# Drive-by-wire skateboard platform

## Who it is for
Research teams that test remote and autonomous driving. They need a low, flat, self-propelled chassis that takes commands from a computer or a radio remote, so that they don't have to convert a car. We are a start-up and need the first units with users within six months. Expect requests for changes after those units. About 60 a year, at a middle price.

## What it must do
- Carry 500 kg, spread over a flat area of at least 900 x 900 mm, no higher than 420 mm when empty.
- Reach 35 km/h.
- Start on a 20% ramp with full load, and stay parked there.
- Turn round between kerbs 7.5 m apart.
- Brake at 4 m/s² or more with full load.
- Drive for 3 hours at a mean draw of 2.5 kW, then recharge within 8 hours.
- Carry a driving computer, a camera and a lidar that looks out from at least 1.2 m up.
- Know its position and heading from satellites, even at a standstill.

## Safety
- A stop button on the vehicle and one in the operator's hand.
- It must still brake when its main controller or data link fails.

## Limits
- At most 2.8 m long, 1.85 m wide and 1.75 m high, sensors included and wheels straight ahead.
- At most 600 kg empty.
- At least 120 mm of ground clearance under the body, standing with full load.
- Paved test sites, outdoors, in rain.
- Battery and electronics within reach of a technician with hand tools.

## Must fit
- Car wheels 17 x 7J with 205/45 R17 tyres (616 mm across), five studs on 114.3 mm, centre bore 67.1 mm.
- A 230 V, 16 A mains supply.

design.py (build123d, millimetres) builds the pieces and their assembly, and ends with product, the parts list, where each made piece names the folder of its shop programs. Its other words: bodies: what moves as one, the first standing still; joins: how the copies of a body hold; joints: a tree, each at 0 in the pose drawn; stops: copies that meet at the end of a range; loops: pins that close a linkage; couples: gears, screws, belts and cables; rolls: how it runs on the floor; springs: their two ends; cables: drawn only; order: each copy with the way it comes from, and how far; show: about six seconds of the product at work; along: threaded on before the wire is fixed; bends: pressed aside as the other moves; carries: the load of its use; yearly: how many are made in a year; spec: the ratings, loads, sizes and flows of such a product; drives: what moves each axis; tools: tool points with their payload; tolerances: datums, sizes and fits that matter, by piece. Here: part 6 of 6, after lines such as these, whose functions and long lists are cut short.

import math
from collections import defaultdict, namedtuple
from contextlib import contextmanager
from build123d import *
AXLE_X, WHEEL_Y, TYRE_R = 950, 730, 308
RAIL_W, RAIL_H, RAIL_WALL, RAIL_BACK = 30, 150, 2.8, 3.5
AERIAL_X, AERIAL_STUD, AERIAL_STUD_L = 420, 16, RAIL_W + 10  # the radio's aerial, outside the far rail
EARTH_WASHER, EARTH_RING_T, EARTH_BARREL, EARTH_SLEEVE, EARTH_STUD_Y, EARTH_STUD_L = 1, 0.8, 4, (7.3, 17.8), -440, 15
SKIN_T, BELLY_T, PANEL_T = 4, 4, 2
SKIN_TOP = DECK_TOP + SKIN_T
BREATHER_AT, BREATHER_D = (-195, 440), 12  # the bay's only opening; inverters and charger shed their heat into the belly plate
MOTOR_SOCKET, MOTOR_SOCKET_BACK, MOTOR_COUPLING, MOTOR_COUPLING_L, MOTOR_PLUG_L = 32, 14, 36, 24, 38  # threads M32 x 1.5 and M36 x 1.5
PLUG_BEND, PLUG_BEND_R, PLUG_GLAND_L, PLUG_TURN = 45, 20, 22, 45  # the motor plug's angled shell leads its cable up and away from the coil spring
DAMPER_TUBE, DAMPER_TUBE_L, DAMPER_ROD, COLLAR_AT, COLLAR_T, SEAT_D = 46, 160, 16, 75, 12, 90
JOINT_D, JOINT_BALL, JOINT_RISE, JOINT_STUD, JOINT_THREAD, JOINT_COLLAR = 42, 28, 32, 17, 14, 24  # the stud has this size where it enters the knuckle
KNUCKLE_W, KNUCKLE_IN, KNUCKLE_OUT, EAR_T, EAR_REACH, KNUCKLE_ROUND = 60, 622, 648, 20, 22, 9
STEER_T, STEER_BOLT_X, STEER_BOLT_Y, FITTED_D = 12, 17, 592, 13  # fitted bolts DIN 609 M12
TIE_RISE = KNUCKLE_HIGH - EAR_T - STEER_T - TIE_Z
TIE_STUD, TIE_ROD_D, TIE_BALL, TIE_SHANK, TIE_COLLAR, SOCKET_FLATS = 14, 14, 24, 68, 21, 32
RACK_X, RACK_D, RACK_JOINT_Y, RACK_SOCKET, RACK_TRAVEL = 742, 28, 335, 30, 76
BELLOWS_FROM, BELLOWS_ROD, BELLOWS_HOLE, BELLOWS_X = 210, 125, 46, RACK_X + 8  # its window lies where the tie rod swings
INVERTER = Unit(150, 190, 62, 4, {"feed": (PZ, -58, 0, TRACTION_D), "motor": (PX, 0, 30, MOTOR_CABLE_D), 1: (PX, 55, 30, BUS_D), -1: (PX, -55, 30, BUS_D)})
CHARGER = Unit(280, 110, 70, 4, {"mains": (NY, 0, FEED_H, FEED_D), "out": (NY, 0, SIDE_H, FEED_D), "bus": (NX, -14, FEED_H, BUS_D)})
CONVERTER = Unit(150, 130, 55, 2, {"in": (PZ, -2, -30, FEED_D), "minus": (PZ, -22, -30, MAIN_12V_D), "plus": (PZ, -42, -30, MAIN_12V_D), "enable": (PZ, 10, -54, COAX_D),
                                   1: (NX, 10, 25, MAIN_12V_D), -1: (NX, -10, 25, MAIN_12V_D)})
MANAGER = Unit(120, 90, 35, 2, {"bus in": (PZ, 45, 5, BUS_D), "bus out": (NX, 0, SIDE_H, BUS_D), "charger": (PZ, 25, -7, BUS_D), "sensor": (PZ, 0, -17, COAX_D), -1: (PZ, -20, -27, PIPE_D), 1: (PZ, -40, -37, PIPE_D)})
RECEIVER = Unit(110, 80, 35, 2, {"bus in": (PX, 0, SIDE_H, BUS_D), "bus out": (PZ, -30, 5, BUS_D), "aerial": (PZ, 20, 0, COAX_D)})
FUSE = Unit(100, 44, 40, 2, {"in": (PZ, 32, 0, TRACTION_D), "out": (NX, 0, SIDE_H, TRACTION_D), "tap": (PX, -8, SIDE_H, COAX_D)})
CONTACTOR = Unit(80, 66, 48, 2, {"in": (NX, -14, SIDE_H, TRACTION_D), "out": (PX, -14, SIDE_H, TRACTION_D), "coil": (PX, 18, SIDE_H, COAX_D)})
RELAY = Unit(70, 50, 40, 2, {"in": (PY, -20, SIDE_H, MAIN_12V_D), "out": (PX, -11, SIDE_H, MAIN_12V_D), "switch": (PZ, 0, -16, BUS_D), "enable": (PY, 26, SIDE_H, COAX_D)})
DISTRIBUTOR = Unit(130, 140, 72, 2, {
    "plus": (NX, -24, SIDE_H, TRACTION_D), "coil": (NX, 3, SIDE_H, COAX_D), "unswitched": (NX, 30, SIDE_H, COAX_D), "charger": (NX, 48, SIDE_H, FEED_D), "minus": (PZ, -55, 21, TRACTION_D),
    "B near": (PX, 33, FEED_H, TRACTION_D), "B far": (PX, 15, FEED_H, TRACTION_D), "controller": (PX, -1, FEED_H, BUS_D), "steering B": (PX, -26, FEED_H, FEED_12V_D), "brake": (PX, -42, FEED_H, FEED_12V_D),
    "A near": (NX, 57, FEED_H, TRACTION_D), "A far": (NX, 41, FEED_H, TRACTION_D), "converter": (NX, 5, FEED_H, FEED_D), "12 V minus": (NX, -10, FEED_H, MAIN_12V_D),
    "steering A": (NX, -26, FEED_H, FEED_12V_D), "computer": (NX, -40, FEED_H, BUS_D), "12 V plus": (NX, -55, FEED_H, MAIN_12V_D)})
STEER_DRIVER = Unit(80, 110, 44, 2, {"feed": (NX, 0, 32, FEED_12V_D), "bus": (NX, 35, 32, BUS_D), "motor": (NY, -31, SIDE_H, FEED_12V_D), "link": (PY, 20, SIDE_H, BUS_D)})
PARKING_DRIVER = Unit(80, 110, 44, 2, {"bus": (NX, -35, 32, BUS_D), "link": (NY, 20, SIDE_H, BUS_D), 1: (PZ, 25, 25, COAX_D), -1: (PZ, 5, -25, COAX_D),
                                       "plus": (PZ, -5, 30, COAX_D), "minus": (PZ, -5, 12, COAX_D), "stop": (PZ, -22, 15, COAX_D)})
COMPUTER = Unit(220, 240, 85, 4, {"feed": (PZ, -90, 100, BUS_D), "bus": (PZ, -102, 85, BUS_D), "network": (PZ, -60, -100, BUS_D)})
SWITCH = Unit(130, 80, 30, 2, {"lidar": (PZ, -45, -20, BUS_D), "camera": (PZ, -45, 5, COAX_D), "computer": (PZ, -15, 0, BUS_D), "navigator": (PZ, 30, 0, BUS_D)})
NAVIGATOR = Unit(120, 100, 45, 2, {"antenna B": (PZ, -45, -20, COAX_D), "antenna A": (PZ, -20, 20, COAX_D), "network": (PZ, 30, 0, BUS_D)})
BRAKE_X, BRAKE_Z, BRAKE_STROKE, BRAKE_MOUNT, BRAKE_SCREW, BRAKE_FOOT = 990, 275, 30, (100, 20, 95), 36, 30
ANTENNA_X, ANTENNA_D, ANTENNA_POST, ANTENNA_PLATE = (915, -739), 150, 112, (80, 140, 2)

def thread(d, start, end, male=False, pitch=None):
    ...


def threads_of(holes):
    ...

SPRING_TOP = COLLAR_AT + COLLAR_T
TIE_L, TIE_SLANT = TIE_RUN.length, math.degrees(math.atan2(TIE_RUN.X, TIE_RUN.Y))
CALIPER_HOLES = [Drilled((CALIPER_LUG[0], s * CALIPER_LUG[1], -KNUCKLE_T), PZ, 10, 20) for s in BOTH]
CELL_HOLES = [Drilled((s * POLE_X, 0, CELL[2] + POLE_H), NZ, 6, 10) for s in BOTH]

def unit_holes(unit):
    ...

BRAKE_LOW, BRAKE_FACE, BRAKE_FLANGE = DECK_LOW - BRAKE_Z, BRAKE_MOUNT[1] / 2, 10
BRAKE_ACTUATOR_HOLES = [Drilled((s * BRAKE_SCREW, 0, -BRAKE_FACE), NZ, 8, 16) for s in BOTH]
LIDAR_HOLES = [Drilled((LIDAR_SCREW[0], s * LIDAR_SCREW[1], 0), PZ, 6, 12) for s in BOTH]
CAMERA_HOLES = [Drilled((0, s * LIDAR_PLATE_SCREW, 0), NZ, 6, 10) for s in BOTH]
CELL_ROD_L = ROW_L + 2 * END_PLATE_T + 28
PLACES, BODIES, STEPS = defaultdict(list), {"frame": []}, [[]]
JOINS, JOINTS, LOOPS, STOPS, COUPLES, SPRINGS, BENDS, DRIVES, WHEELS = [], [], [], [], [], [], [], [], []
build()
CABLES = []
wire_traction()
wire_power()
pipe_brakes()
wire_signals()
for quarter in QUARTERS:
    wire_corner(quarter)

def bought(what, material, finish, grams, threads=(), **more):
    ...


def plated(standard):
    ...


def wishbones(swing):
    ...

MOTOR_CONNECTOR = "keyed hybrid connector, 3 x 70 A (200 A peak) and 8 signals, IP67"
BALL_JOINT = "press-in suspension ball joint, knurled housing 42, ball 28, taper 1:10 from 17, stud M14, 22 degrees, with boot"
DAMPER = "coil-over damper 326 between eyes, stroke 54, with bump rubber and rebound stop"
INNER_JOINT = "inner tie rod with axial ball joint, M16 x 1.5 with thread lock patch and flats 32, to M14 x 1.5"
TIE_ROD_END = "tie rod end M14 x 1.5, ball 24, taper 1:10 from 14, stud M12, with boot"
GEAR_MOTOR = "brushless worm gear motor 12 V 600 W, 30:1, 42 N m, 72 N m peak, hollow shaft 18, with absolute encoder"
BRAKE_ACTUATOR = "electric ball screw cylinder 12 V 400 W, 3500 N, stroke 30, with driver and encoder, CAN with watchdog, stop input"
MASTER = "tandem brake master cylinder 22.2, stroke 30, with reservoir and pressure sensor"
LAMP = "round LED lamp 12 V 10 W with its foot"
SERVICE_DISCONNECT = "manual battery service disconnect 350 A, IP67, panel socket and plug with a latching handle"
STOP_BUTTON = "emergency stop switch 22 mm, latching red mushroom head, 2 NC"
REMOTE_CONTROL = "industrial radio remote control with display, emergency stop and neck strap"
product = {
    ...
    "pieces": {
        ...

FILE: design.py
        "Hall spacer": bought("aluminium round spacer M3 x 12, plain, outside 6", "aluminium", "aluminium", 0.7),
        "Inner wheel bearing inner ring": bought("sealed ball bearing 6209-2RS C3, 45 x 85 x 19", "bearing steel 100Cr6", "ground steel", 140),
        "Inner wheel bearing outer ring": bought("sealed ball bearing 6209-2RS C3, 45 x 85 x 19", "bearing steel 100Cr6", "ground steel", 280),
        "Outer wheel bearing inner ring": bought("sealed ball bearing 6206-2RS C3, 30 x 62 x 16", "bearing steel 100Cr6", "ground steel", 65),
        "Outer wheel bearing outer ring": bought("sealed ball bearing 6206-2RS C3, 30 x 62 x 16", "bearing steel 100Cr6", "ground steel", 135),
        "Pinion end bearing inner ring": {"bought": "BEARING 6203"},
        "Pinion end bearing outer ring": {"bought": "BEARING 6203"},
        "Pinion bearing inner ring": {"bought": "BEARING 6204"},
        "Pinion bearing outer ring": {"bought": "BEARING 6204"},
        "Shaft seal": bought("rotary shaft seal 45 x 62 x 8, type A, nbr", "rubber NBR", "black rubber", 18),
        "Bearing shim": bought("shim ring 30 x 42 x 1, steel, DIN 988", "steel", "bright steel", 5.3),
        "Cover O-ring": {"bought": "ORING 257.5x2.5"},
        "Stub key": bought("parallel key DIN6885 A 10 x 8 x 32, steel C45", "steel C45", "bright steel", 19),
        "Spider key": bought("parallel key DIN6885 A 14 x 9 x 32, steel C45", "steel C45", "bright steel", 29),
        "Pinion key": bought("parallel key DIN6885 A 6 x 6 x 32, steel C45", "steel C45", "bright steel", 9),
        "Brake disc": bought("solid brake disc 240 x 8, five holes", "cast iron", "steel", 2350),
        "Brake caliper": bought("hydraulic disc brake caliper with pads, piston 38, 450 N m, port M10 x 1", "aluminium", "black paint", 1500, threads_of(CALIPER_HOLES)),
        "Parking caliper": bought("hydraulic disc brake caliper with pads and 12 V parking motor, 450 N m, port M10 x 1", "aluminium", "black paint", 1900, threads_of(CALIPER_HOLES)),
        "Axle nut": bought("self-locking nut M30 x 1.5, class 10", "steel", "zinc steel", 190, [thread(30, (0, 0, 0), (0, 0, 18), pitch=1.5)]),
        "Pivot bush": bought("flanged polyurethane suspension bush 25 x 32 x 20", "TPU", "#a3202a plastic", 12),
        "Hose clip 5 band": bought("P-clip 5 mm, band 12 wide, rubber-lined steel, M5", "zinc steel", "zinc steel", 4.2),
        "Hose clip 5 lining": bought("P-clip 5 mm, band 12 wide, rubber-lined steel, M5", "rubber", "black rubber", 0.6, flexible=True),
        "Hose clip 10 band": bought("P-clip 10 mm, band 12 wide, rubber-lined steel, M5", "zinc steel", "zinc steel", 5.4),
        "Hose clip 10 lining": bought("P-clip 10 mm, band 12 wide, rubber-lined steel, M5", "rubber", "black rubber", 1.1, flexible=True),
        "Cable seal": bought("cable sealing sleeve for a bore of 18, cable 13", "rubber NBR", "black rubber", 2),
        "Motor socket": bought(f"bulkhead socket, {MOTOR_CONNECTOR}", "aluminium", "nickel", 150, [thread(MOTOR_SOCKET, (0, 0, -20), (0, 0, -RAIL_W - MOTOR_SOCKET_BACK), True, 1.5), thread(MOTOR_COUPLING, (0, 0, 4), (0, 0, MOTOR_COUPLING_L), True, 1.5)]),
        "Motor socket nut": bought("lock nut M32 x 1.5 for cable glands", "brass", "nickel", 13, [thread(MOTOR_SOCKET, (0, 0, 0), (0, 0, 5), pitch=1.5)]),
        "Motor plug": bought(f"cable plug with {PLUG_BEND} degree backshell, {MOTOR_CONNECTOR}", "aluminium", "nickel", 140, [thread(MOTOR_COUPLING, (0, 0, 6), (0, 0, MOTOR_COUPLING_L), pitch=1.5)]),
        "Earth terminal": bought("crimp ring terminal M5, blue, 1.5-2.5 mm2", "copper, tinned", "tin", 0.76),
        "Earth terminal sleeve": bought("crimp ring terminal M5, blue, 1.5-2.5 mm2", "pvc", "blue plastic", 0.09),
        "Earth washer": plated("ISO7089 M5"),
        "Earth stud": plated(f"STUD M5x{EARTH_STUD_L}"),
        "Battery fuse": bought("battery post clamp with two fused outlets, 175 A and 25 A", "brass in a PA6 cover", "red plastic", 110),
        "Battery clamp": bought("battery post clamp with two outlets", "brass in a PA6 cover", "black plastic", 50),
        "Spring pin": bought("slotted spring pin ISO 8752 8 x 40, heavy duty, 42.76 kN", "spring steel", "oiled spring steel", 8.9),
        "Guide pin": bought("slotted spring pin ISO 8752 6 x 16, heavy duty", "spring steel", "oiled spring steel", 2),
        "Fitted bolt": bought("hexagon fitted bolt DIN 609 M12 x 50, shank 13 k6, class 8.8", "steel, class 8.8", "zinc steel", 64, [thread(12, (0, 0, -30), (0, 0, -50), True)]),
        "Ball joint housing": bought(BALL_JOINT, "steel", "zinc steel", 210),
        "Ball joint stud": bought(BALL_JOINT, "steel", "zinc steel", 170, [thread(JOINT_THREAD, (0, 0, JOINT_RISE + EAR_T - 1), (0, 0, JOINT_RISE + EAR_T + 20), True, 2)]),
        "Ball joint boot": bought(BALL_JOINT, "rubber CR", "black rubber", 6),
        "Tie rod boot": bought(TIE_ROD_END, "rubber CR", "black rubber", 4),
        "Damper body": bought(DAMPER, "steel", "black paint", 1100, [thread(DAMPER_TUBE, (0, 0, -30), (0, 0, -120), True, 1.5)]),
        "Damper rod": bought(DAMPER, "steel", "chrome", 650),
        "Bump rubber": bought(DAMPER, "polyurethane foam", "#d8c9a0 rubber", 25),
        "Spring collar": bought("coil-over spring collar M46 x 1.5, self-locking", "aluminium", "black paint", 150, [thread(DAMPER_TUBE, (0, 0, -COLLAR_AT), (0, 0, -SPRING_TOP - 6), pitch=1.5)]),
        "Inner joint socket": bought(INNER_JOINT, "steel", "zinc steel", 250, [thread(16, (0, 0, -RACK_SOCKET), (0, 0, -RACK_SOCKET - 20), True, 1.5)]),
        "Tie rod": bought(INNER_JOINT, "steel", "zinc steel", 280, [thread(TIE_ROD_D, (0, 0, BELLOWS_ROD + 10), (0, 0, TIE_L - TIE_SHANK + 28), True, 1.5)]),
        "Tie rod end": bought(TIE_ROD_END, "steel", "zinc steel", 220, [thread(TIE_ROD_D, (-TIE_SHANK, 0, 0), (34 - TIE_SHANK, 0, 0), pitch=1.5)]),
        "Tie rod stud": bought(TIE_ROD_END, "steel", "zinc steel", 100, [thread(12, (0, 0, TIE_RISE + STEER_T - 1), (0, 0, TIE_RISE + STEER_T + 18), True)]),
        "Rack bellows": bought("steering rack bellows 46 / 14 with its clips", "rubber EPDM", "black rubber", 110, flexible=True),
        "Rack bush": bought("wrapped composite bush 28 x 32 x 25", "mild steel strip with sintered bronze and PTFE lining", "tin-plated steel", 35),
        "Steering gear motor": bought(GEAR_MOTOR, "aluminium", "grey paint", 5200),
        "Steering gear motor output": bought(GEAR_MOTOR, "steel", "steel", 400),
        "Brake actuator": bought(BRAKE_ACTUATOR, "aluminium", "black paint", 2800, threads_of(BRAKE_ACTUATOR_HOLES)),
        "Brake push rod": bought(BRAKE_ACTUATOR, "steel", "chrome", 150, [thread(8, (0, 0, BRAKE_FACE), (0, 0, BRAKE_FACE + 12), True)]),
        "Master cylinder": bought(MASTER, "aluminium", "aluminium", 520),
        "Master piston": bought(MASTER, "aluminium", "aluminium", 70, [thread(8, (0, 0, BRAKE_FACE), (0, 0, BRAKE_FACE + 15))]),
        "Brake reservoir": bought(MASTER, "PP", "white plastic", 260),
        "Cell": bought("LiFePO4 prismatic cell 3.2 V 135 Ah", "aluminium can in insulating film", "#2a62b8 plastic", 2700, threads_of(CELL_HOLES)),
        "Cable lug": bought("crimp cable lug 35 mm2, M6", "copper", "tin", 22),
        "Cell rod": {"bought": f"ROD M8x{CELL_ROD_L}"},
        "Pack washer": bought("large or penny washer M6, 25 x 1.5, zinc steel", "mild steel", "zinc steel", 5.4),
        "Auxiliary battery": bought("AGM battery 12 V 18 Ah", "ABS", "black plastic", 5500),
        "Inverter": bought("motor inverter 72 V, 60 A lasting, 200 A peak, battery current limit, Hall input, CAN", "aluminium", "aluminium", 2300, threads_of(unit_holes(INVERTER))),
        "Charger": bought("on-board charger 230 V to 87.6 V, 1.8 kW, CAN", "aluminium", "aluminium", 3200, threads_of(unit_holes(CHARGER))),
        "DC-DC converter": bought("isolated DC-DC converter 72 V to 13.8 V, 1000 W, with enable contact and undervoltage cut-out", "aluminium", "aluminium", 1600, threads_of(unit_holes(CONVERTER))),
        "Battery manager": bought("battery management system 24S with protection, balancing, insulation monitor and four thermistors, CAN", "PA6-GF30", "black plastic", 400, threads_of(unit_holes(MANAGER))),
        "Current sensor": bought("through-hole Hall current sensor 500 A, for the battery management system", "PBT-GF30", "black plastic", 45),
        "Radio receiver": bought("industrial radio receiver 433 MHz, 12 V, CAN, stop relay, aerial socket", "PA6-GF30", "black plastic", 300, threads_of(unit_holes(RECEIVER))),
        "Radio aerial": bought("through-hole puck aerial 433 MHz, stud M16 x 1.5, IP67", "ASA", "black plastic", 80, [thread(AERIAL_STUD, (0, 0, -20), (0, 0, -AERIAL_STUD_L), True, 1.5)]),
        "Main fuse": bought("fuse 250 A 125 V DC in its holder, with a tap fused at 25 A", "PA6-GF30", "black plastic", 250, threads_of(unit_holes(FUSE))),
        "Main contactor": bought("sealed contactor 400 A with precharge, 12 V coil", "PA6-GF30", "black plastic", 550, threads_of(unit_holes(CONTACTOR))),
        "Distribution box": bought("fused power distribution box, 72 V and 12 V sections", "PA6-GF30", "orange plastic", 900, threads_of(unit_holes(DISTRIBUTOR))),
        "Ignition relay": bought("sealed power relay 12 V 200 A", "PA6-GF30", "black plastic", 220, threads_of(unit_holes(RELAY))),
        "Steering driver": bought("servo driver 12 V, 80 A peak, encoder input, CAN", "aluminium", "aluminium", 500, threads_of(unit_holes(STEER_DRIVER))),
        "Computer": bought("fanless driving computer 12 V 120 W, CAN, Ethernet", "aluminium", "black paint", 4800, threads_of(unit_holes(COMPUTER))),

        "Parking driver": bought("parking brake driver for two 12 V caliper motors, 15 A, CAN with watchdog, stop input", "PA6-GF30", "black plastic", 300, threads_of(unit_holes(PARKING_DRIVER))),
        "Network switch": bought("Ethernet switch 5 ports, 12 V", "aluminium", "black paint", 350, threads_of(unit_holes(SWITCH))),
        "Satellite receiver": bought("dual-antenna GNSS and inertial receiver, 12 V", "aluminium", "blue paint", 600, threads_of(unit_holes(NAVIGATOR))),
        "Charging socket": bought("recessed charging socket 230 V 16 A", "PA6", "black plastic", 120),
        "Service disconnect": bought(SERVICE_DISCONNECT, "PA6", "black plastic", 260),
        "Service plug": bought(SERVICE_DISCONNECT, "PA6", "orange plastic", 170),
        "Switch panel": bought("switch panel with two-pole main switch, start and lamp buttons, 12 V", "ABS", "black plastic", 160),
        "Lamp": bought(LAMP, "aluminium", "black paint", 330),
        "Lamp lens": bought(LAMP, "PC", "#30343a plastic", 15),
        "Stop button body": bought(STOP_BUTTON, "PA6", "black plastic", 42, [thread(22, (0, 0, -13), (0, 0, -0.5), True, 1.5)]),
        "Stop button head": bought(STOP_BUTTON, "PA6", "red plastic", 14),
        "Stop button nut": bought(STOP_BUTTON, "PA6", "grey plastic", 4, [thread(22, (0, 0, -PANEL_T - 6), (0, 0, -PANEL_T), pitch=1.5)]),
        "Stop button contacts": bought(STOP_BUTTON, "PA6", "grey plastic", 28),
        "Beam grommet": bought("push-in membrane cable entry 40 x 30 for four cables up to 13, IP65", "rubber EPDM", "black rubber", 11),
        "Stringer grommet": bought("push-in cable sleeve grommet 16 x 15", "rubber EPDM", "black rubber", 1.5),
        "Rail grommet": bought("push-in cable sleeve grommet 18 x 30", "rubber EPDM", "black rubber", 3),
        "Cover grommet": bought("push-in cable sleeve grommet 34 x 5", "rubber EPDM", "black rubber", 2),
        "Lid grommet": bought("push-in cable sleeve grommet 22 x 5", "rubber EPDM", "black rubber", 1),
        "Lead grommet": bought("push-in cable sleeve grommet 10 x 4", "rubber EPDM", "black rubber", 0.5),
        "Bay seal": bought("self-adhesive closed-cell EPDM foam cord 3 x 3, 4.2 m", "foam", "black rubber", 12),
        "Breather": bought("membrane pressure vent M12 x 1.5, IP68", "PA6", "black plastic", 3, [thread(BREATHER_D, (0, 0, 0), (0, 0, -12), True, 1.5)]),
        "Cable tie": bought("cable tie 4.8 wide, black", "PA6", "black plastic", 1, flexible=True),
        "Corner bracket": bought("die-cast corner bracket 28 x 28 for profile 30", "aluminium", "aluminium", 14),
        "Profile cap": bought("end cap for profile 30 x 30", "PA6", "black plastic", 3),
        "Lidar": bought("360 degree lidar, 32 channels, behind a black infrared window, 12 V 15 W, Ethernet", "aluminium", "black paint", 1500, threads_of(LIDAR_HOLES)),
        "Camera": bought("camera 2 MP, 12 V, Ethernet, with its bracket", "aluminium", "aluminium", 180, threads_of(CAMERA_HOLES)),
        "Antenna foot": bought("pot magnet 80, antenna foot with 5/8-11 UNC stud", "ferrite magnet in a steel pot", "black paint", 380, [thread(15.88, (0, 0, ANTENNA_POST - 14), (0, 0, ANTENNA_POST), True, 2.309)]),
        "Satellite antenna": bought("GNSS survey antenna 150, 5/8-11 UNC", "ASA", "#eeeadb plastic", 400, [thread(15.88, (0, 0, -14), (0, 0, 2), pitch=2.309)]),
        "Remote housing": bought(REMOTE_CONTROL, "PA6", "#9c2f26 plastic", 900),
        "Remote panel": bought(REMOTE_CONTROL, "PA6", "black plastic", 350),
        "Remote screen": bought(REMOTE_CONTROL, "glass", "#7f8a80 plastic", 20),
        "Remote strap": bought(REMOTE_CONTROL, "webbing", "black fabric", 70),
        "Remote stop button": bought(REMOTE_CONTROL, "PA6", "red plastic", 15),
        "Remote toggle": bought(REMOTE_CONTROL, "brass", "chrome", 6),
        "Slot nut": bought("spring-ball slot nut for profile 30, slot 8 and 9 deep, M6, steel", "mild steel", "zinc steel", 14, [thread(6, (0, 0, 1.2), (0, 0, -6.4))]),
        "Frame bolt, thread lock": bought("hex flange bolt M10 x 40, class 8.8, zinc plated, DIN 6921", "steel, class 8.8", "zinc steel", 37.7, [thread(10, (0, 0, -3), (0, 0, -40), True)]),
        "Pivot nut": bought("self-locking flange nut M12, class 10, zinc plated, DIN 6927", "steel", "zinc steel", 20, [thread(12, (0, 0, 0), (0, 0, 12))]),
        "Corner screw, thread lock": plated("ISO4762 M10x40"),
        "Rail screw, thread lock": plated("ISO4762 M10x70"),
        "Nose beam screw, thread lock": plated("ISO4762 M10x60"),
        "Angle screw, thread lock": plated("ISO4762 M10x55"),
        "Cross bar screw, thread lock": plated("ISO4762 M8x25"),
        "Centre bar screw, thread lock": plated("ISO4762 M8x35"),
        "Long bracket screw, thread lock": plated("ISO4762 M8x100"),
        "Mast screw, thread lock": plated("ISO4762 M8x70"),
        "Master cylinder screw, thread lock": plated("ISO4762 M8x45"),
        "Short bracket screw, thread lock": plated("ISO4762 M8x45"),
        "Support screw, thread lock": plated("ISO4762 M8x30"),
        "Gear motor screw, thread lock": plated("ISO4762 M10x25"),
        "Yoke screw, thread lock": plated("ISO4762 M5x16"),
        "Profile screw, thread lock": plated("ISO4762 M8x40"),
        "Socket screw, thread lock": plated("ISO4762 M4x10"),
        "Damper screw, thread lock": plated("ISO4762 M12x80"),
        "Caliper screw, thread lock": plated("ISO4762 M10x25"),
        "Button screw M6 x 10, thread lock": plated("ISO7380 M6x10"),
        "Button screw M6 x 12, thread lock": plated("ISO7380 M6x12"),
        "Button screw M6 x 14, thread lock": plated("ISO7380 M6x14"),
        "Button screw M6 x 16, thread lock": plated("ISO7380 M6x16"),
        "Terminal screw, thread lock": plated("ISO7380 M6x10"),
        "Guard screw": bought("insulating button head screw M6 x 12, nylon", "PA6", "white plastic", 0.6, [thread(6, (0, 0, 0), (0, 0, -12), True)]),
        "Earth screw, thread lock": plated("ISO7380 M5x10"),
        "Sensor screw, thread lock": plated("ISO7380 M5x10"),
        "Clip screw, thread lock": plated("ISO7380 M5x10"),
        "Hall screw, thread lock": plated("ISO7380 M3x20"),
        "Motor cover screw, thread lock": plated("ISO7380 M6x20"),
        "Disc screw, thread lock": plated("ISO7380 M8x20"),
        "Housing screw, thread lock": plated("ISO10642 M8x30"),
        "Controller screw": plated("TAPPING 2.9x9.5"),
        "Switch panel screw": plated("TAPPING 3.5x9.5"),
        "Ball joint nut": plated("ISO7040 M14"),
        "Steering arm nut": plated("ISO7040 M12"),
        "Tie rod nut": plated("ISO7040 M12"),
        "Tie rod jam nut": plated("ISO4035 M14x1.5"),
        "Cell rod nut": plated("ISO7040 M8"),
        "Lock nut": plated("ISO7040 M6"),
        "Earth nut": plated("ISO7040 M5"),
        "Breather nut": plated("ISO4035 M12x1.5"),
        "Aerial nut": bought("sealing nut M16 x 1.5", "brass", "nickel", 9, [thread(AERIAL_STUD, (0, 0, 0), (0, 0, 6), pitch=1.5)]),
    },
    "bodies": BODIES,
    "joins": JOINS,
    "joints": JOINTS,
    "loops": LOOPS,
    "stops": STOPS,
    "couples": COUPLES,
    "springs": SPRINGS,
    "bends": BENDS,
    "drives": DRIVES,
    "rolls": {"along": [1, 0, 0], "wheels": WHEELS},
    "tools": [{"on": "Deck skin-1", "at": [0, 0, SKIN_TOP], "payload_kg": 500}],
    "carries": [{"on": ["Deck skin-1"], "newtons": 4900}],
    # Supply rails
    #   76.8 V, 250 A fused: 24 cells, service disconnect and current sensor at mid-pack, fuse, contactor, distribution box; 35 mm2. Neither pole meets the frame; the battery manager watches that.
    #     It feeds four inverters (2 x 6 mm2), each limited to 40 A lasting and 55 A for 30 s from the battery: 220 A and 17 kW in all, so peak torque holds up to 16 km/h and falls beyond.
    #     The charger gives it 20 A from the 230 V socket, whose earth is screwed to the near rail; two jumpers bond the skin and the belly plate to that rail.
    #   76.8 V unswitched, 25 A fused: from the fuse's tap, ahead of the contactor, to the converter (15 A). A stop doesn't take it away.
    #   12 V, 35 mm2: 72 A from the converter, and the auxiliary battery behind its 175 A fuse for the peaks; through the ignition relay to the distribution box, with a fuse for each load:
    #     two steering drivers (50 A while they steer at a standstill, 2 x 6 mm2), the brake actuator (35 A), the computer (10 A) and the controller (5 A); 150 A if all draw at once.
    #     One pole of the main switch closes that relay, the other starts the converter, even with the auxiliary battery flat. Switched off, only the sleeping parking driver is fed.
    #   12 V for parking, 25 A fused: straight from the auxiliary battery's posts to the parking driver (15 A, 2 x 2.5 mm2).
    #   The control bus carries the controller's 12 V for the units' logic (0.6 A a bus), the CAN pair and the stop loop from unit to unit.
    # Motors, brakes and sensors
    #   Hub motors: three phases (60 A lasting, 200 A peak, 8 mm2), Hall board and thermistor in one cable from the inverter, by a plug on the module rail, through the hollow shaft.
    #   Steering motors: phases and absolute encoder in one cable from the steering driver.
    #   Brakes: the actuator has its driver and encoder inside; four pipes lead from the master cylinder; the parking driver runs the two parking motors, whose spindles lock by themselves.
    #   Contactor coil and lamps: low-side outputs of the controller, by the distribution box and the switch panel. Cell voltages and thermistors: two looms to the battery manager.
    #   Stop button and the radio's stop relay: in series with the contactor coil, so they cut the hub motors; steering stays powered. Two channels then brake without the processor:
    #     the brake actuator strokes when the stop loop in its bus cable opens or the CAN falls silent;
    #     the parking driver, on its own feed, clamps when the stop button's second contact opens, the CAN falls silent or the bus loses its 12 V.
    #   Lidar, camera and satellite receiver: Ethernet with 12 V from the network switch, which the computer feeds the same way; one coaxial lead to each antenna.
    "cables": CABLES,
    "tolerances": {"together": [["Knuckle", "Steering arm"], ["Knuckle", "Mirrored steering arm"], ["Diagonal rail", "Fish plate"]]},  # the holes of fitted bolts and pins get their last cut with the two clamped together
    "order": STEPS[0],
    "show": [
        {"move": {"roll": 1200}, "seconds": 1.2},
        {"move": {"brake": BRAKE_STROKE}, "seconds": 0.3},
        {"move": {"brake": 0, "steering B": 355, "steering A": -355, **wishbones(1.2)}, "seconds": 1.1},
        {"move": {"steering B": -355, **wishbones(1.2)}, "seconds": 2.2},
        {"move": {"steering B": 0, "steering A": 0, **wishbones(0)}, "seconds": 1.1},
        {"move": {**wishbones(0), "lower wishbone B near": 12, "lower wishbone A far": 12}, "seconds": 0.4},
        {"move": wishbones(0), "seconds": 0.4},
        {"move": {"roll": 0}, "seconds": 1.2},
    ],
    "spec": {"grams": 530000, "size": [2 * (AXLE_X + TYRE_R), 1670, 1570], "volts": 76.8, "watts": 2500, "run_hours": 3, "use": "vehicle, outdoor",
             "mates": [["Motor drum-1", "PCD 114.3"]]},
}
